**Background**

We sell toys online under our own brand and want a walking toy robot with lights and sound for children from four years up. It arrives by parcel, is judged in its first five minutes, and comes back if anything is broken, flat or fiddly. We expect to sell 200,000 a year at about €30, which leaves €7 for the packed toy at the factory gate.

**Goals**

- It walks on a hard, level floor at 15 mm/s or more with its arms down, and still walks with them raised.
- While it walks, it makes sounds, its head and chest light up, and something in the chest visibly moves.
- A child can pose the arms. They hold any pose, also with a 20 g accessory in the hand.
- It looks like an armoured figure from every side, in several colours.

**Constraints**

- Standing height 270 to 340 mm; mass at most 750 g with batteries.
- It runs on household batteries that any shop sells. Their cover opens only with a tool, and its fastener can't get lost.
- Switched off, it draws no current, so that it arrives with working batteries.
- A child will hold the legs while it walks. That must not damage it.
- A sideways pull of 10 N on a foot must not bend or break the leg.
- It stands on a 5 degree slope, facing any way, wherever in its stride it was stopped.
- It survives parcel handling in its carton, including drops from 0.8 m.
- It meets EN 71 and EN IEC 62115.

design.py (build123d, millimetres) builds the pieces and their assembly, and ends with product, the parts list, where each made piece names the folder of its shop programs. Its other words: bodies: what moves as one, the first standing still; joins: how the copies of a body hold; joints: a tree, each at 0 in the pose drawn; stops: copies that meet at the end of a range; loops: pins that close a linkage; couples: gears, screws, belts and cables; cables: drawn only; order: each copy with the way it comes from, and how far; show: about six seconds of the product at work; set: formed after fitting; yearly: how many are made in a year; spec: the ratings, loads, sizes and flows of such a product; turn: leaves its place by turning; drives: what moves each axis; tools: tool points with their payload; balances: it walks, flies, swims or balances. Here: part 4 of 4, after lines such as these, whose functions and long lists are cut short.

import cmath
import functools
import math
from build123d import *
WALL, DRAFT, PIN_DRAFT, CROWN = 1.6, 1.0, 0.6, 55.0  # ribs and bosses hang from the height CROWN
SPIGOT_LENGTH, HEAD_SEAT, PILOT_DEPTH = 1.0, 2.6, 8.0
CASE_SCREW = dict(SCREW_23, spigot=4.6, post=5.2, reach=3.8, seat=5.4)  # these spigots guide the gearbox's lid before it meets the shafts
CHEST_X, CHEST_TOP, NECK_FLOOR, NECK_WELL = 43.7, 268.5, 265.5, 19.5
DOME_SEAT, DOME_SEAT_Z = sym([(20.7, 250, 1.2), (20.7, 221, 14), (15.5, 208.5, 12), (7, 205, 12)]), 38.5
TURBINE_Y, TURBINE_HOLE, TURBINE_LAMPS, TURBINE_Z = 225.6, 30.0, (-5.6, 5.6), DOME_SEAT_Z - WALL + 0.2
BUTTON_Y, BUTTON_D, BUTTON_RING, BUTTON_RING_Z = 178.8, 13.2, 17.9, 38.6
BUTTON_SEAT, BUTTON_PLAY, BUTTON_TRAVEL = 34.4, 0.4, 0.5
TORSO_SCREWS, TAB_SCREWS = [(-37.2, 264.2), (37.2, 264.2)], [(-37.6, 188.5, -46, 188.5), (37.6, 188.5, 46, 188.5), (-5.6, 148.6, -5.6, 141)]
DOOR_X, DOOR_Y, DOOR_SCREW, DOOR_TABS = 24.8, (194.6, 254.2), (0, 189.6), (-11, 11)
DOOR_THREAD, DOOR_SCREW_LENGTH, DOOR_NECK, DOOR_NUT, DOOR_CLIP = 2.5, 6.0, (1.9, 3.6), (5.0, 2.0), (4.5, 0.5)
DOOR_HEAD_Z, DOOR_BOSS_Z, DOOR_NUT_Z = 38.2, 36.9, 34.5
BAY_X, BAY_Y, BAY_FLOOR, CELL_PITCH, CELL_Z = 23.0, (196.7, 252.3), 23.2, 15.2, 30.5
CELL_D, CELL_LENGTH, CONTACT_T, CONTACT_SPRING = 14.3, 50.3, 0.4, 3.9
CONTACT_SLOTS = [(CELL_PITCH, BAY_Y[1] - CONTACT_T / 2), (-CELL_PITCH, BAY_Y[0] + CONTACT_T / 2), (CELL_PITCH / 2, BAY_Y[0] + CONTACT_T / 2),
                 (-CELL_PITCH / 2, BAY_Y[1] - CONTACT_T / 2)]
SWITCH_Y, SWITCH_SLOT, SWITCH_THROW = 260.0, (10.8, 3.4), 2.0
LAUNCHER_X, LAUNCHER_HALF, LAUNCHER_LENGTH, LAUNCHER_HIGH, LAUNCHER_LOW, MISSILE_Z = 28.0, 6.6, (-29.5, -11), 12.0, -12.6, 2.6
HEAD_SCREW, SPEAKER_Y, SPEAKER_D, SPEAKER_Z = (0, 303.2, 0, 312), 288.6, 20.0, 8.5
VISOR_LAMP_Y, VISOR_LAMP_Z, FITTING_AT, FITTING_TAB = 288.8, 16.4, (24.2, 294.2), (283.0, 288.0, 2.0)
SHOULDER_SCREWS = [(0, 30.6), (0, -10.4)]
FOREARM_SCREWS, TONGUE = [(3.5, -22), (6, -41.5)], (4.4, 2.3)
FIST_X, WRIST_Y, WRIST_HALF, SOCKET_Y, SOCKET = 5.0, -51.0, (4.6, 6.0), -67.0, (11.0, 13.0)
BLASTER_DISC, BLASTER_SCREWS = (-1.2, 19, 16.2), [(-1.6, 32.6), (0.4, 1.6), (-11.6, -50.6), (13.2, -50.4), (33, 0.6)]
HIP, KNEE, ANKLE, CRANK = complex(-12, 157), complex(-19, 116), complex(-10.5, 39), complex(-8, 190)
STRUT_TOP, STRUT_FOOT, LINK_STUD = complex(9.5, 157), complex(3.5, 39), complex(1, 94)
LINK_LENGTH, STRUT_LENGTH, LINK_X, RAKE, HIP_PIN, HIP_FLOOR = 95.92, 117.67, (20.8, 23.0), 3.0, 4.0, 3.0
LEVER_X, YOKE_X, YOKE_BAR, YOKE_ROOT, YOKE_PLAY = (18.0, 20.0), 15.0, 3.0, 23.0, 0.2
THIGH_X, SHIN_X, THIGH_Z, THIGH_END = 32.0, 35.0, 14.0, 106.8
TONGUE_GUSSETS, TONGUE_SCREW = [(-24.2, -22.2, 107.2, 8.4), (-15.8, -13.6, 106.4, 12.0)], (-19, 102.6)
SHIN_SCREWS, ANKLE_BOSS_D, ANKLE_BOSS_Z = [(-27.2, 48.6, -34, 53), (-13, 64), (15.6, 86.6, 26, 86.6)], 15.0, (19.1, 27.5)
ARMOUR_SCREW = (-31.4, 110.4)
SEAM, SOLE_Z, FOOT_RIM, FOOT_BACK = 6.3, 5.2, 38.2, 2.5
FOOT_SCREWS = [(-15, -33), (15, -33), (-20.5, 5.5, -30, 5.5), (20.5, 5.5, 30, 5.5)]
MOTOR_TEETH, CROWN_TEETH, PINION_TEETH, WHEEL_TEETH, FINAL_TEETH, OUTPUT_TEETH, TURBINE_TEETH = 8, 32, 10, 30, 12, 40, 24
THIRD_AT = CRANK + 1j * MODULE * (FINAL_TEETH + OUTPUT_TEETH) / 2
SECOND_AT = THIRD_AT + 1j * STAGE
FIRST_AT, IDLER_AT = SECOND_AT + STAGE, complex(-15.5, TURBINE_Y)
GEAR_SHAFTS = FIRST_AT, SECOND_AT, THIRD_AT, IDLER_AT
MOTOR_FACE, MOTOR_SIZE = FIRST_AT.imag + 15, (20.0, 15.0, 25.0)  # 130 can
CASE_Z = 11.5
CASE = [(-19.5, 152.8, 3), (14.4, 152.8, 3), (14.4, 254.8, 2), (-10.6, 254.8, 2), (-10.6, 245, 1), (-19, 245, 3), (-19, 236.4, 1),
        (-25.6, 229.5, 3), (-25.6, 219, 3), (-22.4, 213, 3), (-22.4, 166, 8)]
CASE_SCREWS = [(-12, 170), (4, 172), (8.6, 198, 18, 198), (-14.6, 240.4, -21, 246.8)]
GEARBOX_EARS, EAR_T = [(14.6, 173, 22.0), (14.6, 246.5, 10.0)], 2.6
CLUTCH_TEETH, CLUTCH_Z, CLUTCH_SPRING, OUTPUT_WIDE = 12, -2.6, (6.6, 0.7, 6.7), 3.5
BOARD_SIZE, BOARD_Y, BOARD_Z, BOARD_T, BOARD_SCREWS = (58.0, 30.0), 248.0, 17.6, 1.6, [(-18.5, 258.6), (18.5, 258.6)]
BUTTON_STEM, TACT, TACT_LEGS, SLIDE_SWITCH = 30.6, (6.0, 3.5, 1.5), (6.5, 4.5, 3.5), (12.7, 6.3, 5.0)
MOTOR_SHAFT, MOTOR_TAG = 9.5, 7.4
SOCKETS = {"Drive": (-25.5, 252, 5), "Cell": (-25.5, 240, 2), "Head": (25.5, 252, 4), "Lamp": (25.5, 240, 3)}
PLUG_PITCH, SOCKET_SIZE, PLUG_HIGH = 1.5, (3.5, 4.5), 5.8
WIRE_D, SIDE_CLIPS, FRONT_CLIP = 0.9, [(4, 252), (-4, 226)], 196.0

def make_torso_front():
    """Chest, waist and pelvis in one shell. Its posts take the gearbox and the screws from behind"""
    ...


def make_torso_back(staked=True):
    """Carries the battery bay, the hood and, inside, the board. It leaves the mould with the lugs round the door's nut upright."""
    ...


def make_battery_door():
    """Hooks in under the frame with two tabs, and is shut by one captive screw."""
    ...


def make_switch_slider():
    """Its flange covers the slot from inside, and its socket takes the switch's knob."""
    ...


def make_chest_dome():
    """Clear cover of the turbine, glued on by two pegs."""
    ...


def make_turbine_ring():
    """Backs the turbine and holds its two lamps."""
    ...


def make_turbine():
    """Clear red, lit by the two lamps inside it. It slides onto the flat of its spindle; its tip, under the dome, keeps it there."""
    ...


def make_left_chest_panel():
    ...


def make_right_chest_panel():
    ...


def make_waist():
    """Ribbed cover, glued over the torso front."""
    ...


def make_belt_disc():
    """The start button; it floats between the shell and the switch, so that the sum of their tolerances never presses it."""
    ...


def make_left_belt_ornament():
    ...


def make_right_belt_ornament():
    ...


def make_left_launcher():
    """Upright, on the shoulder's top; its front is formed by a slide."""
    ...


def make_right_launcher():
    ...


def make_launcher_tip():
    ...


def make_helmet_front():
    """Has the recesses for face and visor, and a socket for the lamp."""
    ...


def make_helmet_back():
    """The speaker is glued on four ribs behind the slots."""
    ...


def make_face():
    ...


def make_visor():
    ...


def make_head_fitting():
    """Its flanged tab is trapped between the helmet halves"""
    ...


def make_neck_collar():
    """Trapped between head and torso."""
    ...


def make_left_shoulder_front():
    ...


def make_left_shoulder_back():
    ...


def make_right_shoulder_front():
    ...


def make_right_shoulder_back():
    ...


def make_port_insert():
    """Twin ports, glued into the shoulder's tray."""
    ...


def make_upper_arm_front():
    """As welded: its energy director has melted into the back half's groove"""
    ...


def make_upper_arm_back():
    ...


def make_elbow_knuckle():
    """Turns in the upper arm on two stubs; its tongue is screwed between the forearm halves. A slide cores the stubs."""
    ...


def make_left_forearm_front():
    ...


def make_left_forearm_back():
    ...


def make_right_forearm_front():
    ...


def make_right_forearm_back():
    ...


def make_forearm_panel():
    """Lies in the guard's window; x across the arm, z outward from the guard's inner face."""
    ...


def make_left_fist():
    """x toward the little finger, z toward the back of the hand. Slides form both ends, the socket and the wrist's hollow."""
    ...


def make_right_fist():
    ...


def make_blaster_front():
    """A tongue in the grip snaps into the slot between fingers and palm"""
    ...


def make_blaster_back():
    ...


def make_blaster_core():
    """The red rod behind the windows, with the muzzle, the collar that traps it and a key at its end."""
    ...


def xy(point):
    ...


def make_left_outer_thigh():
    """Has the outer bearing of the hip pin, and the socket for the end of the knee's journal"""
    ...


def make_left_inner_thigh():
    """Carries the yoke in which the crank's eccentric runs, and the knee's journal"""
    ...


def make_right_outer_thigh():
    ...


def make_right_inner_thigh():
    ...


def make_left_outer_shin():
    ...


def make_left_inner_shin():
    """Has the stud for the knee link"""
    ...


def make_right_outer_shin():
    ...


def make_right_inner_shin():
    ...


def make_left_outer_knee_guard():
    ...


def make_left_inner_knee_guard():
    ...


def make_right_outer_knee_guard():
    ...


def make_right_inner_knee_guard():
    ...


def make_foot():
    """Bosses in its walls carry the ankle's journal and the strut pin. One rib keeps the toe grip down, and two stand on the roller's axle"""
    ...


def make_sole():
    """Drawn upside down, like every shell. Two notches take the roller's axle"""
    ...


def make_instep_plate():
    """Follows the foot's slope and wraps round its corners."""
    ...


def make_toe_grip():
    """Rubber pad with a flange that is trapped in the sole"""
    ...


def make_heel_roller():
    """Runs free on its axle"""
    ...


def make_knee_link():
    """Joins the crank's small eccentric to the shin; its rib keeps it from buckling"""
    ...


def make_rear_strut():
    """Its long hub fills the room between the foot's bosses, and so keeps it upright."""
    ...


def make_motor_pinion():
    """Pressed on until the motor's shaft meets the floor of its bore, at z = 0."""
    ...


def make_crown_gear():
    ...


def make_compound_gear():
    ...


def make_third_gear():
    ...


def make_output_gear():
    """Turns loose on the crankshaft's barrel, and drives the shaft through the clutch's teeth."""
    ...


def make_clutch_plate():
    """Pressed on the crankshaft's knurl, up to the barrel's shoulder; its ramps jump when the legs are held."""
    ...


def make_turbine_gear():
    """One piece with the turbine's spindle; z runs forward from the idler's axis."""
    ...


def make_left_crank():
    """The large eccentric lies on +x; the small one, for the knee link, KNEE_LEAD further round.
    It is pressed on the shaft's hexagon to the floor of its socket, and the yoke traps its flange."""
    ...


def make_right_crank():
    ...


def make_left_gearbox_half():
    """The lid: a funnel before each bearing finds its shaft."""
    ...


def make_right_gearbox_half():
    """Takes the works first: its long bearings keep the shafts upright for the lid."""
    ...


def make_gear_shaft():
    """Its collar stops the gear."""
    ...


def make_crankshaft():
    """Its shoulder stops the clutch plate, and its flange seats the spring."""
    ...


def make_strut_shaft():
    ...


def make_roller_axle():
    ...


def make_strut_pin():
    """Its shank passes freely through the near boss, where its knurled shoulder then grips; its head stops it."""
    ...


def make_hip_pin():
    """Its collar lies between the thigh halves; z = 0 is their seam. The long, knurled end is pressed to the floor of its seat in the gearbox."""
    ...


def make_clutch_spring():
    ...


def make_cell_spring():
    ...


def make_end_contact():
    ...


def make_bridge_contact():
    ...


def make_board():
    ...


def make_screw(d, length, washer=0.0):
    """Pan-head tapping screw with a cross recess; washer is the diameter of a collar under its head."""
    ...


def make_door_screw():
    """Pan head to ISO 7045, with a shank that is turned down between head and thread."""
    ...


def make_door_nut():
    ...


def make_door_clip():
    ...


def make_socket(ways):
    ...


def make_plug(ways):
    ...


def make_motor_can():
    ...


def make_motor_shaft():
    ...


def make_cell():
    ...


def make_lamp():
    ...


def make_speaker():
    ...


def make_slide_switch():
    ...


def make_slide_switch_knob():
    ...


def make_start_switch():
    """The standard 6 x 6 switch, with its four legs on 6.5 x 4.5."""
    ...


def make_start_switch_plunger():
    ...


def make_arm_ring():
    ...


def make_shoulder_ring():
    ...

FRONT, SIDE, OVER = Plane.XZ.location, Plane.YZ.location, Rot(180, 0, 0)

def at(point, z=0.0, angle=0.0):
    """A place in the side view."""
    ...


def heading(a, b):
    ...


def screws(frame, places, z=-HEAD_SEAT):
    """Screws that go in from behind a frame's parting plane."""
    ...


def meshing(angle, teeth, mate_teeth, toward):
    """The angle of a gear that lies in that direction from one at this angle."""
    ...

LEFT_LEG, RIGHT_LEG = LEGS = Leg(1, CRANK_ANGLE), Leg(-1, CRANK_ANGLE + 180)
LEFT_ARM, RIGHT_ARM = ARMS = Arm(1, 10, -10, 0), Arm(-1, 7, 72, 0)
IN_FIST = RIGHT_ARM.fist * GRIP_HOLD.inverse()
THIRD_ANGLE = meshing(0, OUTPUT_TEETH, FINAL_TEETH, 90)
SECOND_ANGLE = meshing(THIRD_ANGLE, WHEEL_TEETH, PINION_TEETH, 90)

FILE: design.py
FIRST_ANGLE = meshing(SECOND_ANGLE, WHEEL_TEETH, PINION_TEETH, 0)
IDLER_ANGLE = meshing(SECOND_ANGLE, WHEEL_TEETH, WHEEL_TEETH, heading(SECOND_AT, IDLER_AT))
MOTOR = SIDE * Pos(FIRST_AT.real, MOTOR_FACE) * Rot(90, 0, 0)
PINION_ANGLE = 90 + (180 + (FIRST_ANGLE - 90) * CROWN_TEETH) / MOTOR_TEETH
TURBINE = FRONT * Pos(0, TURBINE_Y)
TURBINE_ANGLE = (180 - (IDLER_ANGLE - 180) * PINION_TEETH) / TURBINE_TEETH
BOARD = FRONT * Pos(0, BOARD_Y, -BOARD_Z - BOARD_T)
SWITCH = BOARD * Pos(0, SWITCH_Y - BOARD_Y) * OVER
START = FRONT * Pos(0, BUTTON_Y, BUTTON_STEM - 0.05 - TACT[2])
CONTACTS = [FRONT * Pos(x, y, -BAY_FLOOR) * Rot(-90, 0, 0) * Rot(0, 180 * (y > sum(BAY_Y) / 2), 0) * Pos(0, 0, -CONTACT_T / 2) for x,
            y in CONTACT_SLOTS]
# Each cell's frame starts at its spring and points toward its plus.
CELLS = [FRONT * Pos(x, BAY_Y[way < 0] + way * CONTACT_T, -CELL_Z) * Rot(-90 * way, 0, 0) for x, way in ((CELL_PITCH, 1), (0, -1), (-CELL_PITCH, 1))]
LAMPS = [*(TURBINE * Pos(x, 0, DOME_SEAT_Z - WALL - 2.4) * Rot(0, 0, 90) for x in TURBINE_LAMPS), FRONT * Pos(0, VISOR_LAMP_Y, VISOR_LAMP_Z - 1)]
DOOR = FRONT * Pos(*DOOR_SCREW) * OVER
PLUGS = {name: BOARD * Pos(x, height - BOARD_Y, BOARD_T) for name, (x, height, _) in SOCKETS.items()}
LAUNCHERS = [Pos(s * LAUNCHER_X, 0, CHEST_TOP) for s in (1, -1)]

if __name__ == "__main__":
    large_screw, small_screw, link_screw, blaster_screw = make_screw(2.6, 8), make_screw(2.3, 8), make_screw(2.3, 5, 6.6), make_screw(2, 5)
    gear_shaft, compound_gear, launcher_tip, lamp, cell, cell_spring = make_gear_shaft(), make_compound_gear(), make_launcher_tip(), make_lamp(), make_cell(), make_cell_spring()
    end_contact, bridge_contact, port_insert = make_end_contact(), make_bridge_contact(), make_port_insert()
    shoulder_ring, arm_ring = make_shoulder_ring(), make_arm_ring()
    upper_arm_front, upper_arm_back, knuckle, forearm_panel = make_upper_arm_front(), make_upper_arm_back(), make_elbow_knuckle(), make_forearm_panel()
    foot, sole, instep_plate, toe_grip, heel_roller = make_foot(), make_sole(), make_instep_plate(), make_toe_grip(), make_heel_roller()
    hip_pin, strut_pin, roller_axle, knee_link, rear_strut = make_hip_pin(), make_strut_pin(), make_roller_axle(), make_knee_link(), make_rear_strut()
    assembly = Compound(children=[
        FRONT * make_torso_front(),  # Torso front-1
        FRONT * make_torso_back(),  # Torso back-1
        *[place * large_screw for place in screws(FRONT, TORSO_SCREWS)],  # Torso screw
        *[place * small_screw for place in screws(FRONT, TAB_SCREWS)],  # Pelvis screw
        FRONT * make_battery_door(),  # Battery door-1
        DOOR * Pos(0, 0, DOOR_HEAD_Z) * make_door_screw(),  # Door screw-1
        DOOR * Pos(0, 0, DOOR_BOSS_Z - DOOR_CLIP[1] - 0.05) * make_door_clip(),  # Door screw clip-1
        DOOR * Pos(0, 0, DOOR_NUT_Z - DOOR_NUT[1]) * make_door_nut(),  # Door nut-1
        FRONT * make_chest_dome(),  # Chest dome-1
        FRONT * make_left_chest_panel(),  # Left chest panel-1
        FRONT * make_right_chest_panel(),  # Right chest panel-1
        FRONT * make_waist(),  # Waist-1
        FRONT * Pos(0, BUTTON_Y) * make_belt_disc(),  # Belt disc-1
        FRONT * make_left_belt_ornament(),  # Left belt ornament-1
        FRONT * make_right_belt_ornament(),  # Right belt ornament-1
        LAUNCHERS[0] * make_left_launcher(),  # Left launcher-1
        LAUNCHERS[1] * make_right_launcher(),  # Right launcher-1
        *[place * Pos(0, LAUNCHER_LENGTH[0], MISSILE_Z) * FRONT * launcher_tip for place in LAUNCHERS],  # Launcher tip
        FRONT * make_helmet_front(),  # Helmet front-1
        FRONT * make_helmet_back(),  # Helmet back-1
        *[place * small_screw for place in screws(FRONT, [HEAD_SCREW])],  # Helmet screw
        FRONT * make_face(),  # Face-1
        FRONT * make_visor(),  # Visor-1
        FRONT * make_head_fitting(),  # Head fitting-1
        Pos() * make_neck_collar(),  # Neck collar-1
        LEFT_ARM.shoulder * make_left_shoulder_front(),  # Left shoulder front-1
        LEFT_ARM.shoulder * make_left_shoulder_back(),  # Left shoulder back-1
        RIGHT_ARM.shoulder * make_right_shoulder_front(),  # Right shoulder front-1
        RIGHT_ARM.shoulder * make_right_shoulder_back(),  # Right shoulder back-1
        *[place * small_screw for arm in ARMS for place in screws(arm.shoulder, SHOULDER_SCREWS)],  # Shoulder screw
        *[arm.shoulder * port_insert for arm in ARMS],  # Port insert
        *[arm.upper * upper_arm_front for arm in ARMS],  # Upper arm front
        *[arm.upper * upper_arm_back for arm in ARMS],  # Upper arm back
        *[arm.ring * shoulder_ring for arm in ARMS],  # Shoulder friction ring
        *[place * arm_ring for arm in ARMS for place in arm.rings],  # Friction ring
        *[arm.forearm * Rot(0, 90 - 90 * arm.side, 0) * knuckle for arm in ARMS],  # Elbow knuckle
        LEFT_ARM.forearm * make_left_forearm_front(),  # Left forearm front-1
        LEFT_ARM.forearm * make_left_forearm_back(),  # Left forearm back-1
        RIGHT_ARM.forearm * make_right_forearm_front(),  # Right forearm front-1
        RIGHT_ARM.forearm * make_right_forearm_back(),  # Right forearm back-1
        *[arm.forearm * Pos(arm.side * x, y, -HEAD_SEAT - z) * OVER * small_screw for arm in ARMS for (x, y), z in zip(FOREARM_SCREWS, (TONGUE[1], 0))],  # Forearm screw
        *[arm.panel * forearm_panel for arm in ARMS],  # Forearm panel
        LEFT_ARM.fist * make_left_fist(),  # Left fist-1
        RIGHT_ARM.fist * make_right_fist(),  # Right fist-1
        IN_FIST * make_blaster_front(),  # Blaster front-1
        IN_FIST * make_blaster_back(),  # Blaster back-1
        IN_FIST * make_blaster_core(),  # Blaster core-1
        *[IN_FIST * Pos(x, y, HEAD_SEAT - 0.2) * blaster_screw for x, y in BLASTER_SCREWS],  # Blaster screw
        LEFT_LEG.thigh * make_left_outer_thigh(),  # Left outer thigh-1
        LEFT_LEG.thigh * make_left_inner_thigh(),  # Left inner thigh-1
        RIGHT_LEG.thigh * make_right_outer_thigh(),  # Right outer thigh-1
        RIGHT_LEG.thigh * make_right_inner_thigh(),  # Right inner thigh-1
        *[place * large_screw for leg in LEGS for place in leg.thigh_screws],  # Thigh screw
        LEFT_LEG.shin * make_left_outer_shin(),  # Left outer shin-1
        LEFT_LEG.shin * make_left_inner_shin(),  # Left inner shin-1
        RIGHT_LEG.shin * make_right_outer_shin(),  # Right outer shin-1
        RIGHT_LEG.shin * make_right_inner_shin(),  # Right inner shin-1
        *[place * large_screw for leg in LEGS for place in leg.screws([*SHIN_SCREWS, TONGUE_SCREW, xy(ANKLE)])],  # Shin screw
        LEFT_LEG.shin * make_left_outer_knee_guard(),  # Left outer knee guard-1
        LEFT_LEG.shin * make_left_inner_knee_guard(),  # Left inner knee guard-1
        RIGHT_LEG.shin * make_right_outer_knee_guard(),  # Right outer knee guard-1
        RIGHT_LEG.shin * make_right_inner_knee_guard(),  # Right inner knee guard-1
        *[place * small_screw for leg in LEGS for place in leg.screws([ARMOUR_SCREW])],  # Knee guard screw
        *[leg.foot * foot for leg in LEGS],  # Foot
        *[leg.foot * sole for leg in LEGS],  # Sole
        *[place * large_screw for leg in LEGS for place in screws(leg.foot, FOOT_SCREWS)],  # Sole screw
        *[leg.foot * instep_plate for leg in LEGS],  # Instep plate

        *[leg.foot * Pos(0, 0, WALL - SOLE_Z) * toe_grip for leg in LEGS],  # Toe grip
        *[leg.axle * heel_roller for leg in LEGS],  # Heel roller
        *[leg.axle * roller_axle for leg in LEGS],  # Roller axle
        *[at(HIP, leg.side * THIGH_X) * leg.outward * hip_pin for leg in LEGS],  # Hip pin
        *[leg.link * leg.outward * knee_link for leg in LEGS],  # Knee link
        *[at(point, leg.side * (LINK_X[1] + 0.2)) * leg.outward * link_screw for leg in LEGS for point in (leg.pin, leg.stud)],  # Link screw
        *[leg.strut * rear_strut for leg in LEGS],  # Rear strut
        *[at(leg.heel, leg.side * SHIN_X) * strut_pin for leg in LEGS],  # Strut pin
        at(STRUT_TOP) * make_strut_shaft(),  # Strut shaft-1
        SIDE * make_left_gearbox_half(),  # Left gearbox half-1
        SIDE * make_right_gearbox_half(),  # Right gearbox half-1
        *[SIDE * Pos(*p[:2], CASE_SCREW["seat"]) * small_screw for p in CASE_SCREWS],  # Gearbox screw
        *[place * small_screw for x, y, z in GEARBOX_EARS for place in screws(FRONT, [(x, y), (-x, y)], z - EAR_T)],  # Gearbox mounting screw
        MOTOR * make_motor_can(),  # Motor can-1
        MOTOR * make_motor_shaft(),  # Motor shaft-1
        MOTOR * Pos(0, 0, MOTOR_SHAFT) * Rot(0, 0, PINION_ANGLE) * make_motor_pinion(),  # Motor pinion-1
        at(FIRST_AT, 0, FIRST_ANGLE) * make_crown_gear(),  # Crown gear-1
        at(SECOND_AT, 0, SECOND_ANGLE) * compound_gear,  # Compound gear-1
        at(IDLER_AT, 0, IDLER_ANGLE) * compound_gear,  # Compound gear-2
        at(THIRD_AT, 0, THIRD_ANGLE) * make_third_gear(),  # Third gear-1
        *[at(point) * gear_shaft for point in GEAR_SHAFTS],  # Gear shaft
        at(CRANK) * make_output_gear(),  # Output gear-1
        at(CRANK) * make_clutch_plate(),  # Clutch plate-1
        at(CRANK, CLUTCH_Z + OUTPUT_WIDE) * make_clutch_spring(),  # Clutch spring-1
        LEFT_LEG.crank * make_crankshaft(),  # Crankshaft-1
        LEFT_LEG.crank * make_left_crank(),  # Left crank-1
        RIGHT_LEG.crank * make_right_crank(),  # Right crank-1
        TURBINE * Pos(0, 0, -IDLER_AT.real) * Rot(0, 0, TURBINE_ANGLE) * make_turbine_gear(),  # Turbine gear-1
        TURBINE * Rot(0, 0, TURBINE_ANGLE) * make_turbine(),  # Turbine-1
        TURBINE * make_turbine_ring(),  # Turbine ring-1
        *[place * lamp for place in LAMPS],  # Lamp
        FRONT * Pos(0, SPEAKER_Y, -SPEAKER_Z) * make_speaker(),  # Speaker-1
        BOARD * make_board(),  # Board-1
        *[FRONT * Pos(x, y, -BOARD_Z) * small_screw for x, y in BOARD_SCREWS],  # Board screw
        PLUGS["Drive"] * make_socket(SOCKETS["Drive"][2]),  # Drive socket-1
        PLUGS["Drive"] * make_plug(SOCKETS["Drive"][2]),  # Drive plug-1
        PLUGS["Cell"] * make_socket(SOCKETS["Cell"][2]),  # Cell socket-1
        PLUGS["Cell"] * make_plug(SOCKETS["Cell"][2]),  # Cell plug-1
        PLUGS["Head"] * make_socket(SOCKETS["Head"][2]),  # Head socket-1
        PLUGS["Head"] * make_plug(SOCKETS["Head"][2]),  # Head plug-1
        PLUGS["Lamp"] * make_socket(SOCKETS["Lamp"][2]),  # Lamp socket-1
        PLUGS["Lamp"] * make_plug(SOCKETS["Lamp"][2]),  # Lamp plug-1
        SWITCH * make_slide_switch(),  # Slide switch-1
        SWITCH * Pos(SWITCH_THROW, 0) * make_slide_switch_knob(),  # Slide switch knob-1
        FRONT * Pos(SWITCH_THROW, SWITCH_Y) * make_switch_slider(),  # Switch slider-1
        START * make_start_switch(),  # Start switch-1
        START * make_start_switch_plunger(),  # Start switch plunger-1
        *[place * end_contact for place in CONTACTS[:2]],  # End contact
        *[place * bridge_contact for place in CONTACTS[2:]],  # Bridge contact
        *[place * cell_spring for place in CELLS],  # Cell spring
        *[place * Pos(0, 0, CONTACT_SPRING) * cell for place in CELLS],  # Cell
    ])

# ---------------------------------------------------------------- the product

RED, BLACK, GOLD, SILVER, AMBER, WHITE = "#a82428 plastic", "#202226 plastic", "#b8ad8c paint", "#c4c6ca paint", "#f0900c plastic", "white plastic"
ABS, ACETAL, CLEAR, STEEL = "ABS", "acetal (POM)", "PC", "cold-heading steel C10C"
X, Y, Z, HANDS = (1, 0, 0), (0, 1, 0), (0, 0, 1), ("left", "right")
ELBOW_RANGE = (-4.5, 90)


def made(material, finish, *names):
    """A name's folder is its own words."""
    return {name: {"folder": name.lower().replace(" ", "_"), "material": material, "finish": finish} for name in names}


def handed(*names):
    return [f"{hand.title()} {name}" for name in names for hand in HANDS]


def copies(name, count, k=0):
    """The k-th set of count copies."""
    return [f"{name}-{k * count + n + 1}" for n in range(count)]


def spot(frame, *point):
    return [round(v, 3) for v in (frame * Pos(*point or (0, 0, 0))).position]


def toward(frame, way):
    return [round(v, 5) for v in (frame * Pos(*way)).position - frame.position]


def against(way):
    return [-v for v in way]


def hinge(name, on, frame, axis=Z, **more):
    return {"name": name, "type": "hinge", "on": on, "moves": more.pop("moves", name), "at": spot(frame), "axis": toward(frame, axis), **more}


def put(names, way=None, travel=40):
    names = [names] if isinstance(names, str) else names
    return {"put": names, "from": list(way), "travel": travel} if way else {"put": names}


def group(name, *steps):
    return {"group": name, "steps": list(steps)}


def on_shaft(name, shaft_copy, wheel):
    return group(name, put(shaft_copy), put(wheel, against(X)))


def wire(colour, *points):
    return {"d": WIRE_D, "finish": f"{colour} plastic", "through": [["torso", [round(v, 2) for v in point]] for point in points]}


def lead(colour, plug, way, *route):
    """A wire along its route to one way of a plug."""
    x, height, ways = SOCKETS[plug]
    z, top = height + (way - (ways - 1) / 2) * PLUG_PITCH, BOARD_Z - PLUG_HIGH
    return wire(colour, *route, (x, top - 4, z), (x, top, z))


def clipped(side, up, k):
    """The k-th wire through a clip on the gearbox's side, upward (1) or downward (-1), and on in a loop.
    The loop lets the back be held 40 mm off while it is plugged in, and is too short to hang down to the cranks."""
    (y, z), x = SIDE_CLIPS[up > 0], CASE_Z + 1.2 + k
    rising = [(x + 1.5, y - 3, z + 9.5), (22, -14 + k, 238 - k), (30, -12 + k, 241 - k)]
    loop = rising if up > 0 else [(x + 4.5, y - 1, z - 5.5), (24, -3, 237 + k), (31 - k, -6, 241), (30 - k, -4, 249)]
    return [(side * u, v, w) for u, v, w in ((x, y, z - 3 * up), (x, y, z + 3 * up), *loop)]


def under_idler(side, k):
    """From the gearbox's front along its side to the lower clip."""
    return [(side * (CASE_Z + 1.2 + k), -20.5, 218.4), (side * (CASE_Z + 1.4 + k), -9, 218.6), *clipped(side, 1, k)]


def lamp_pin(side, up):
    """The end of the upper (1) or lower (-1) lead of a turbine lamp."""
    return side * TURBINE_LAMPS[1], 6.4 + WALL - DOME_SEAT_Z, TURBINE_Y + up * 1.25


bodies = {
    "torso": ["Torso front-1"],
    # The output gear is listed with the crank, which it follows until the clutch jumps
    "crank": ["Crankshaft-1", "Output gear-1", "Clutch plate-1", "Clutch spring-1", "Left crank-1", "Right crank-1", "Link screw-1", "Link screw-3"],
    "third shaft": ["Gear shaft-3", "Third gear-1"], "second shaft": ["Gear shaft-2", "Compound gear-1"],
    "first shaft": ["Gear shaft-1", "Crown gear-1"],
    "rotor": ["Motor shaft-1", "Motor pinion-1"], "idler": ["Gear shaft-4", "Compound gear-2"],
    "turbine": ["Turbine gear-1", "Turbine-1"],
    # The disc only lies on the switch's plunger, which stays behind when the disc floats forward
    "start button": ["Belt disc-1", "Start switch plunger-1"], "slider": ["Switch slider-1", "Slide switch knob-1"],
}
joints = [
    hinge("crank", "torso", at(CRANK)), hinge("third shaft", "torso", at(THIRD_AT)), hinge("second shaft", "torso", at(SECOND_AT)),
    hinge("first shaft", "torso", at(FIRST_AT)),
    hinge("rotor", "torso", MOTOR, (0, 0, -1)), hinge("idler", "torso", at(IDLER_AT)), hinge("turbine", "torso", TURBINE * Pos(0, 0, 30), (0, 0, -1)),
    {"name": "start button", "type": "slide", "on": "torso", "moves": "start button", "at": spot(START), "axis": Y,
     "range": [-BUTTON_PLAY, BUTTON_TRAVEL], "holds_by": ["Start switch plunger-1", "Start switch-1"]},
    {"name": "slider", "type": "slide", "on": "torso", "moves": "slider", "at": spot(SWITCH), "axis": X, "range": [-2 * SWITCH_THROW, 0],
     "holds_by": ["Slide switch knob-1", "Slide switch-1"]},
]
stops = [{"joint": "start button", "at": -BUTTON_PLAY, "between": ["Belt disc-1", "Torso front-1"]},
         {"joint": "start button", "at": BUTTON_TRAVEL, "between": ["Start switch plunger-1", "Start switch-1"]},
         *({"joint": "slider", "at": end, "between": ["Slide switch knob-1", "Slide switch-1"]} for end in (-2 * SWITCH_THROW, 0))]
# Every shaft that is pressed into a moulding has a knurl or a hexagon.
joins = [
    *([*reversed(bodies[name]), "press"] for name in ("third shaft", "second shaft", "first shaft", "rotor", "idler")),
    *([hub, "Crankshaft-1", "press"] for hub in ("Clutch plate-1", "Left crank-1", "Right crank-1")),
    *([f"{name}-1", "Torso front-1", "glue"]
      for name in ("Chest dome", "Waist", "Turbine ring", *handed("chest panel", "belt ornament", "launcher"))),
    *([f"{name}-1", "Helmet front-1", "glue"] for name in ("Face", "Visor")), ["Lamp-3", "Helmet front-1", "glue"],
    ["Speaker-1", "Helmet back-1", "glue"],
    *([copy, "Turbine ring-1", "glue"] for copy in copies("Lamp", 2)), ["Slide switch-1", "Board-1", "solder"],
    *(join for name in SOCKETS for join in ([f"{name} socket-1", "Board-1", "solder"], [f"{name} plug-1", f"{name} socket-1", "press"])),
    ["Blaster front-1", "Right fist-1", "snap"], ["Door nut-1", "Torso back-1", "press"], ["Torso back-1", "Door nut-1", "stake"],
    *([plate, "Torso back-1", "stake"] for plate in (*copies("End contact", 2), *copies("Bridge contact", 2))),
    ["Cell spring-1", "Bridge contact-1", "solder"], ["Cell spring-2", "Bridge contact-2", "solder"], ["Cell spring-3", "End contact-2", "solder"],
]
loops, limbs, leg_steps = [], [], []
for k, (hand, leg, arm) in enumerate(zip(HANDS, LEGS, ARMS)):
    Hand, n, out = hand.title(), k + 1, (leg.side, 0, 0)
    inward, down, rings = against(out), against(toward(leg.foot, Z)), [f"Shoulder friction ring-{n}", *copies("Friction ring", 3, k)]
    bodies |= {
        f"{hand} thigh": [f"{Hand} outer thigh-1", f"{Hand} inner thigh-1", *copies("Thigh screw", 2, k)],
        f"{hand} shin": [f"{Hand} outer shin-1", f"{Hand} inner shin-1", f"{Hand} outer knee guard-1", f"{Hand} inner knee guard-1",
                         *copies("Shin screw", 5, k), f"Knee guard screw-{n}", f"Link screw-{2 * n}"],
        f"{hand} foot": [f"Foot-{n}", f"Sole-{n}", f"Instep plate-{n}", f"Toe grip-{n}", f"Strut pin-{n}", f"Roller axle-{n}",
                         *copies("Sole screw", 4, k)],
        f"{hand} roller": [f"Heel roller-{n}"], f"{hand} knee link": [f"Knee link-{n}"], f"{hand} strut": [f"Rear strut-{n}"],
        f"{hand} shoulder": [f"{Hand} shoulder front-1", f"{Hand} shoulder back-1", f"Port insert-{n}", *copies("Shoulder screw", 2, k), rings[0]],
        f"{hand} upper arm": [f"Upper arm front-{n}", f"Upper arm back-{n}", rings[1]],
        f"{hand} forearm": [f"{Hand} forearm front-1", f"{Hand} forearm back-1", f"Elbow knuckle-{n}", f"Forearm panel-{n}", f"{Hand} fist-1",
                            *copies("Forearm screw", 2, k), *rings[2:]],
    }
    elbow = [end - arm.bend for end in ELBOW_RANGE]
    joints += [
        hinge(f"{hand} hip", "torso", at(HIP, leg.side * THIGH_X), moves=f"{hand} thigh"),
        hinge(f"{hand} knee", f"{hand} thigh", at(leg.knee, leg.side * SHIN_X), moves=f"{hand} shin"),
        hinge(f"{hand} ankle", f"{hand} shin", at(leg.ankle, leg.side * SHIN_X), moves=f"{hand} foot"),
        hinge(f"{hand} roller", f"{hand} foot", leg.axle),
        hinge(f"{hand} knee link", "crank", leg.link), hinge(f"{hand} strut", "torso", leg.strut),
        # Shoulder and swivel turn all round: they have no stop that a hand could break, and no wire crosses them.
        hinge(f"{hand} shoulder", "torso", arm.shoulder, (-1, 0, 0), holds_by=[rings[0], "Torso front-1"]),
        hinge(f"{hand} swivel", f"{hand} shoulder", arm.upper, (0, arm.side, 0), moves=f"{hand} upper arm", after={f"{hand} shoulder": 80},
              holds_by=[rings[1], f"{Hand} shoulder front-1"]),
        hinge(f"{hand} elbow", f"{hand} upper arm", arm.upper, (-1, 0, 0), moves=f"{hand} forearm", range=elbow, after={f"{hand} shoulder": 45},
              holds_by=[rings[2], f"Upper arm front-{n}"]),
    ]
    stops += [{"joint": f"{hand} elbow", "at": end, "between": [f"{Hand} forearm {half}-1", f"Upper arm {half}-{n}"]}
              for end, half in zip(elbow, ("back", "front"))]
    loops += [{"between": [f"{hand} thigh", "crank"], "type": "slot", "at": spot(at(leg.cam, leg.side * sum(LEVER_X) / 2)), "axis": X,
               "along": toward(at(HIP, 0, heading(HIP, leg.cam)), X)},
              {"between": [f"{hand} knee link", f"{hand} shin"], "at": spot(at(leg.stud, leg.side * sum(LINK_X) / 2)), "axis": X},
              {"between": [f"{hand} strut", f"{hand} foot"], "at": spot(at(leg.heel, leg.side * SHIN_X)), "axis": X}]
    joins += [[f"Hip pin-{n}", f"{Hand} gearbox half-1", "press"], ["Strut shaft-1", f"{Hand} gearbox half-1", "press"],
              [f"Strut pin-{n}", f"Foot-{n}", "press"],
              [f"Instep plate-{n}", f"Foot-{n}", "glue"], [f"Port insert-{n}", f"{Hand} shoulder front-1", "glue"],
              [f"Launcher tip-{n}", f"{Hand} launcher-1", "glue"],
              [f"Upper arm front-{n}", f"Upper arm back-{n}", "weld"]]  # ultrasonic
    behind = [against(toward(frame, Z)) for frame in (arm.upper, arm.forearm, arm.shoulder)]
    limbs += [
        on_shaft(f"{hand} roller", f"Roller axle-{n}", f"Heel roller-{n}"),
        group(f"{hand} sole", put(f"Sole-{n}"), put([f"Toe grip-{n}"], against(down)), put(f"@{hand} roller", against(down))),
        group(f"{hand} foot", put(f"Foot-{n}"), put(f"Instep plate-{n}", against(down)), put(f"Rear strut-{n}", toward(leg.strut, X), 140),
              put(f"Strut pin-{n}", X, 60), put(f"@{hand} sole", down), put(copies("Sole screw", 4, k), down)),
        group(f"{hand} inner shin", put(f"{Hand} inner shin-1"), put(f"Knee link-{n}", out), put(f"Link screw-{2 * n}", out)),
        group(f"{hand} lower leg", put(f"@{hand} inner shin"), put(f"@{hand} foot", out, 70), put(f"{Hand} outer shin-1", out, 50),
              put(copies("Shin screw", 5, k), inward)),
        group(f"{hand} knuckle", put(f"Elbow knuckle-{n}"), put(rings[2], toward(arm.upper, X), 20),
              put(rings[3], against(toward(arm.upper, X)), 20)),
        group(f"{hand} upper arm", put(f"Upper arm front-{n}"), put(f"@{hand} knuckle", behind[0]), put(f"Upper arm back-{n}", behind[0]),
              put(rings[1], toward(arm.upper, Y), 20)),
        group(f"{hand} forearm", put(f"{Hand} forearm front-1"), put(f"@{hand} upper arm", behind[1]),
              put([f"{Hand} fist-1", f"Forearm panel-{n}"], behind[1]), put(f"{Hand} forearm back-1", behind[1]),
              put(copies("Forearm screw", 2, k), behind[1])),
        group(f"{hand} arm", put(f"{Hand} shoulder front-1"), put(f"Port insert-{n}", against(behind[2])), put(f"@{hand} forearm", behind[2], 70),
              put(f"{Hand} shoulder back-1", behind[2]), put(copies("Shoulder screw", 2, k), behind[2]), put(rings[0], inward, 20)),
    ]
    # The thigh is built open on the gearbox: the hip pin is pressed alone, and the lower leg then slips onto its three pins in full view.
    leg_steps += [put(f"{Hand} inner thigh-1", out, 50), put(f"Hip pin-{n}", out, 60), put(f"@{hand} lower leg", out, 70), put(f"Link screw-{2 * n - 1}", out),
                  put(f"{Hand} outer thigh-1", out), put(copies("Thigh screw", 2, k), out), put(f"{Hand} outer knee guard-1", out),
                  {"put": [f"{Hand} inner knee guard-1"], "path": [[-24 * leg.side, 0, 0], [0, -70, 0]]}, put(f"Knee guard screw-{n}", inward, 25)]
bodies["right forearm"] += ["Blaster front-1", "Blaster back-1", "Blaster core-1", *copies("Blaster screw", 5)]
RIGHTWARD, FORWARD, DOWN = against(X), against(Y), against(Z)

product = {
    "name": "Walking toy robot with lights and sound",
    "yearly": 200000,
    "pieces": {
        **made(ABS, RED, "Torso front", "Battery door", "Helmet front", "Helmet back", "Launcher tip",
               *handed("shoulder front", "shoulder back", "forearm front", "forearm back", "outer shin", "inner shin")),
        **made(ABS, BLACK, "Waist", "Neck collar", "Turbine ring", "Switch slider", "Upper arm back", "Elbow knuckle", "Foot",
               "Sole", *handed("outer thigh", "inner thigh")),
        **made(ABS, GOLD, "Face", "Forearm panel", "Instep plate", *handed("chest panel", "outer knee guard", "inner knee guard")),
        **made(ABS, SILVER, "Belt disc", "Head fitting", "Port insert", "Blaster front", "Blaster back"),
        **made(ABS, AMBER, *handed("launcher", "belt ornament")),
        **made(CLEAR, "#b0504c clear", "Chest dome"), **made(CLEAR, "#9c1820 plastic", "Blaster core"), **made(CLEAR, "#9c1820 clear", "Turbine"),
        **made(CLEAR, "#18181c clear", "Visor"),  # smoked: it looks black until its lamp shines through
        **made("PVC", "#2c3036 plastic", *handed("fist")),  # a plasticised grade
        **made("TPE", "black rubber", "Toe grip"),
        **made(ACETAL, WHITE, "Motor pinion", "Crown gear", "Compound gear", "Third gear", "Output gear", "Clutch plate",
               "Knee link", "Rear strut", "Heel roller", *handed("crank", "gearbox half")),
        **made("PA6", WHITE, "Turbine gear"),
        **made(STEEL, "nickel", "Gear shaft", "Crankshaft", "Strut shaft", "Strut pin", "Roller axle"),
        **made("bolt steel 23MnB4", "nickel", "Hip pin"), **made("spring steel", "nickel", "Cell spring", "Clutch spring"),
        **{name: {**piece, "set": True}
           for name, piece in (made("brass C260", "nickel", "End contact", "Bridge contact") | made(ABS, BLACK, "Upper arm front")
                               | made(ABS, RED, "Torso back")).items()},
        **made("FR4", "green plastic", "Board"),
        **{f"{name} screw": {"bought": "TAPPING 2.6x8"} for name in ("Torso", "Thigh", "Shin", "Sole")},
        **{f"{name} screw": {"bought": "TAPPING 2.3x8"} for name in ("Pelvis", "Helmet", "Shoulder", "Forearm", "Knee guard", "Gearbox",
                "Gearbox mounting", "Board")},
        "Blaster screw": {"bought": "TAPPING 2x5"},
        "Link screw": {"bought": "washer-head tapping screw 2.3 x 5", "material": "steel", "finish": "zinc steel", "grams": 0.3,
                       "threads": [{"male": True, "d": 2.3, "pitch": -1, "from": [0, 0, 0], "to": [0, 0, -5]}]},
        "Door screw": {"bought": "captive pan-head screw M2.5 x 6", "material": "steel", "finish": "zinc steel", "grams": 0.45,
                       "threads": [{"male": True, "d": DOOR_THREAD, "pitch": 0.45, "from": [0, 0, -DOOR_NECK[1]], "to": [0, 0, -DOOR_SCREW_LENGTH]}]},
        "Door screw clip": {"bought": "DIN6799 1.9"}, "Door nut": {"bought": "ISO4032 M2.5"},
        **{f"{name} {part}": {"bought": f"JST ZH {part} {ways}-way, 1.5 pitch, 1 A", "material": "PA6", "finish": WHITE, "grams": 0.1}
           for name, (_, _, ways) in SOCKETS.items() for part in ("socket", "plug")},
        "Shoulder friction ring": {"bought": "ORING 10x2"}, "Friction ring": {"bought": "ORING 8x1.5"},
        "Cell": {"bought": "CELL AA"}, "Lamp": {"bought": "LED 3"},
        **{name: {"bought": "DC motor, 130 can, 6 V 0.85 A, knurled shaft end", "material": "steel", "finish": "zinc steel", "grams": grams}
           for name, grams in (("Motor can", 16), ("Motor shaft", 0.8))},
        **{name: {"bought": "slide switch 2P3T 1 A", "material": "PA6", "finish": BLACK, "grams": grams}
           for name, grams in (("Slide switch", 0.7), ("Slide switch knob", 0.1))},
        **{name: {"bought": "tactile push switch 6 x 6, 50 mA", "material": "PA6", "finish": BLACK, "grams": grams}
           for name, grams in (("Start switch", 0.2), ("Start switch plunger", 0.05))},
        "Speaker": {"bought": "speaker 20 mm 32 ohm 0.5 W", "material": "steel", "finish": BLACK, "grams": 2.5},
    },
    "bodies": bodies, "joins": joins, "joints": joints, "stops": stops, "loops": loops,
    "couples": [
        {"follows": "third shaft", "drive": "crank", "ratio": -OUTPUT_TEETH / FINAL_TEETH, "between": ["Third gear-1", "Output gear-1"]},
        {"follows": "second shaft", "drive": "third shaft", "ratio": -WHEEL_TEETH / PINION_TEETH, "between": ["Compound gear-1", "Third gear-1"]},
        {"follows": "first shaft", "drive": "second shaft", "ratio": -WHEEL_TEETH / PINION_TEETH, "between": ["Crown gear-1", "Compound gear-1"]},
        {"follows": "rotor", "drive": "first shaft", "ratio": -CROWN_TEETH / MOTOR_TEETH, "between": ["Motor pinion-1", "Crown gear-1"]},
        {"follows": "idler", "drive": "second shaft", "ratio": -1, "between": ["Compound gear-2", "Compound gear-1"]},
        {"follows": "turbine", "drive": "idler", "ratio": PINION_TEETH / TURBINE_TEETH, "between": ["Turbine gear-1", "Compound gear-2"]},
    ],
    # At 4.5 V the motor stalls at 1.5 mN m and runs free at 8,600 rpm; 120:1 at 60% gives 0.11 N m, and the clutch jumps at 0.075.
    # Walking asks up to 0.025 N m: 55 to 65 rpm. With the pivots' play a step is 11 mm, twice a turn: 20 to 24 mm a second.
    # Gears, eccentrics and pivots are greased as they are put in
    "drives": [{"joint": "crank", "by": ["Motor can-1", "Motor shaft-1"], "rated": 0.025, "peak": 0.075, "speed": 330}],
    "tools": [{"on": f"{hand.title()} fist-1", "at": spot(arm.fist, 0, SOCKET_Y, 0), "payload_kg": 0.02} for hand, arm in zip(HANDS, ARMS)],
    "balances": True,
    # One rail: 4.5 V from three AA cells, 1 A at most, through the polarity guard Q3, the resettable fuse F1
    # and one pole of the slide switch SW1, which cuts everything; its other pole tells the chip PLAY from TRY ME.
    # Cell plug, J1. Drive plug, J2: motor, 0.64 A stalled, on MOSFET Q1 with diode D1; start switch, on a chip input that R8 pulls up.
    # Head plug, J3: speaker, 32 ohm, on transistor Q2 through R6; visor lamp, 9 mA, on a chip output through R3.
    # Lamp plug, J4: two turbine lamps, 9 mA each, on chip outputs through R1 and R2, with one return. All wires are 28 AWG.
    "cables": [
        lead("red", "Cell", 1, (CELL_PITCH, BAY_FLOOR - WALL - 0.6, CONTACT_SLOTS[0][1] - 1), (12, 20.4, 247.5), (-8, 20.4, 246.4), (-29.4, 20.3, 246),
             (-32, 17.6, 245.4), (-32.4, 10, 243), (-29.6, 5, 241.4)),
        lead("black", "Cell", 0, (-CELL_PITCH, BAY_FLOOR - WALL - 0.6, CONTACT_SLOTS[1][1] + 1), (-15.8, 19, 203), (-21, 17, 224), (-24.6, 9, 230),
             (-25.5, 4.6, 235.6)),
        *(lead(colour, "Drive", 4 - k, (0, FIRST_AT.real + s * MOTOR_TAG, MOTOR_FACE + 28.6), (-5, FIRST_AT.real + s * MOTOR_TAG, 258),
               (-CASE_Z - k, 3 + 2 * s, 258), *clipped(-1, -1, k)) for k, (colour, s) in enumerate((("red", 1), ("black", -1)))),
        *(lead(colour, "Drive", k, (-TACT_LEGS[0] / 2, -23.6, BUTTON_Y + s * TACT_LEGS[1] / 2), (-5.6, -23.6, BUTTON_Y + s * TACT_LEGS[1] / 2),
               (-8.6 - k, -23.6, 184.6), (-6.4 - k, CASE[-1][0] - 0.6, FRONT_CLIP - 3), (-6.4 - k, CASE[-1][0] - 0.6, FRONT_CLIP + 3), (-9 - k, -23.8, 210),
               (-11.6 - k, -24.2, 215.6), *under_idler(-1, k)) for k, (colour, s) in enumerate((("red", 1), ("black", -1)))),
        *(lead(colour, "Head", 3 - k, (s * 7.5, SPEAKER_Z - 2.1, SPEAKER_Y - 2), (s * 6, 2.6, 282), (3.6 + s, 3, 274), (3.6 + s, 3.6, 263),
               (8 + s, 4, 258.6 + k), (CASE_Z + 0.4 + k, 4, 257.4 + k), *clipped(1, -1, k)) for k, (colour, s) in enumerate((("red", -1), ("black", 1)))),
        *(lead(colour, "Head", 3 - k, (s * 1.25, 5 - VISOR_LAMP_Z, VISOR_LAMP_Y), (s * 1.25, -6, 287), (2.6 + s, -3, 278), (2.6 + s, -2.6, 263),
               (8 + s, 0.4, 256 + k), (CASE_Z + 0.4 + k, 3.4, 255 + k), *clipped(1, -1, k)) for k, (colour, s) in enumerate((("red", -1), ("black", 1)), 2)),
        lead("red", "Lamp", 0, lamp_pin(-1, -1), (-3.6, -27.8, 220.6), (6, -27.4, 218.4), (12.2, -25.8, 218.4), *under_idler(1, 0)),
        lead("red", "Lamp", 1, lamp_pin(1, -1), (8, -27.8, 222.6), (12.6, -25.6, 219.6), *under_idler(1, 1)),
        lead("black", "Lamp", 2, lamp_pin(1, 1), (9, -27.8, 226), (14.2, -25.4, 221.4), *under_idler(1, 2)),
        wire("black", lamp_pin(-1, 1), (-3.4, -28, 230.4), (3.4, -28, 230.4), lamp_pin(1, 1)),
    ],
    "order": [
        *(on_shaft(name, *bodies[name]) for name in ("first shaft", "second shaft", "third shaft", "idler")),
        group("motor", put(["Motor can-1", "Motor shaft-1"]), put("Motor pinion-1", DOWN)),
        group("clutch", put("Crankshaft-1"), *(put(name, RIGHTWARD) for name in ("Clutch spring-1", "Output gear-1", "Clutch plate-1"))),
        *limbs,
        group("drive", put("Right gearbox half-1"), put("@motor", X), put("Turbine gear-1", X), put(["Start switch-1", "Start switch plunger-1"], X),
              *(put(f"@{name}", X) for name in ("clutch", "first shaft", "third shaft", "idler", "second shaft")),
              put("Left gearbox half-1", X), put(copies("Gearbox screw", 4), X),
              put("Left crank-1", X), put("Right crank-1", RIGHTWARD), put("Strut shaft-1", X, 100), *leg_steps),
        group("helmet back", put("Helmet back-1"), put("Speaker-1", FORWARD)),
        group("head", put("Helmet front-1"), put("Lamp-3", Y), put("Face-1", FORWARD), put("Visor-1", FORWARD), put("Head fitting-1", Y),
              put("@helmet back", Y), put("Helmet screw-1", Y), put("Neck collar-1", DOWN)),
        group("turbine ring", put("Turbine ring-1"), put(copies("Lamp", 2), Y)),
        *(group(f"contact {n}", put(plate), put(f"Cell spring-{n}", toward(place, Z), 15)) for n, plate,
          place in zip((1, 2, 3), ("Bridge contact-1", "Bridge contact-2", "End contact-2"), CELLS)),
        group("board", put("Board-1"), put(["Slide switch-1", "Slide switch knob-1"], Y), put([f"{name} socket-1" for name in SOCKETS], FORWARD)),
        # The door's nut is staked as soon as it is in.
        # The cell leads are soldered to the end contacts' tabs before the board covers them. The other leads come with their plugs on,
        # and are plugged in while the back is held off the front.
        group("back", put("Torso back-1"), put("Door nut-1", FORWARD), put(["End contact-1"], Y), *(put(f"@contact {n}", Y) for n in (1, 2, 3)),
              put("Switch slider-1", FORWARD), put("@board", FORWARD), put(copies("Board screw", 2), FORWARD),
              put([f"{name} plug-1" for name in SOCKETS], FORWARD)),
        group("door", put("Battery door-1"), put("Door screw-1", Y), put("Door screw clip-1", RIGHTWARD, 15)),
        *(group(f"{hand} launcher", put(f"{hand.title()} launcher-1"), put(f"Launcher tip-{k + 1}", FORWARD)) for k, hand in enumerate(HANDS)),
        group("blaster", put("Blaster back-1"),
              *(put(names, toward(IN_FIST, Z)) for names in ("Blaster core-1", "Blaster front-1", copies("Blaster screw", 5)))),
        put("Torso front-1"), put("@turbine ring", Y, 50), put("Belt disc-1", Y, 50),
        put([f"{name}-1" for name in ("Waist", *handed("chest panel", "belt ornament"))], FORWARD, 50),
        put("@drive", Y, 100), put(copies("Gearbox mounting screw", 4), Y, 50), put("@left launcher", Z), put("@right launcher", Z),
        put("@head", Y, 60), put("@left arm", Y, 90), put("@right arm", Y, 90),
        put("@back", Y, 80), put([*copies("Torso screw", 2), *copies("Pelvis screw", 3)], Y, 50), put("Turbine-1", FORWARD),
        put("Chest dome-1", FORWARD),
        put(copies("Cell", 3), Y),
        {"put": ["@door"], "turn": {"at": [0, DOOR_BOSS_Z + 1, DOOR_Y[1]], "axis": X, "angle": 10}, "path": [[0, 0.6, -3], [0, 30, 0]]},
        put("@blaster", against(toward(RIGHT_ARM.fist, X)), 45),
    ],
    "show": [
        {"move": {"slider": -2 * SWITCH_THROW, "right shoulder": 45, "left shoulder": 25}, "seconds": 0.7},
        {"move": {"right swivel": -RIGHT_ARM.swivel, "right elbow": 40, "left swivel": 25, "left elbow": 70, "start button": BUTTON_TRAVEL},
         "seconds": 1},
        {"light": True, "move": {"start button": 0}, "seconds": 0.3},
        {"move": {"crank": -1440}, "seconds": 4.4, "steady": True},
    ],
    "spec": {"grams": 650, "volts": 4.5, "watts": 3},
}
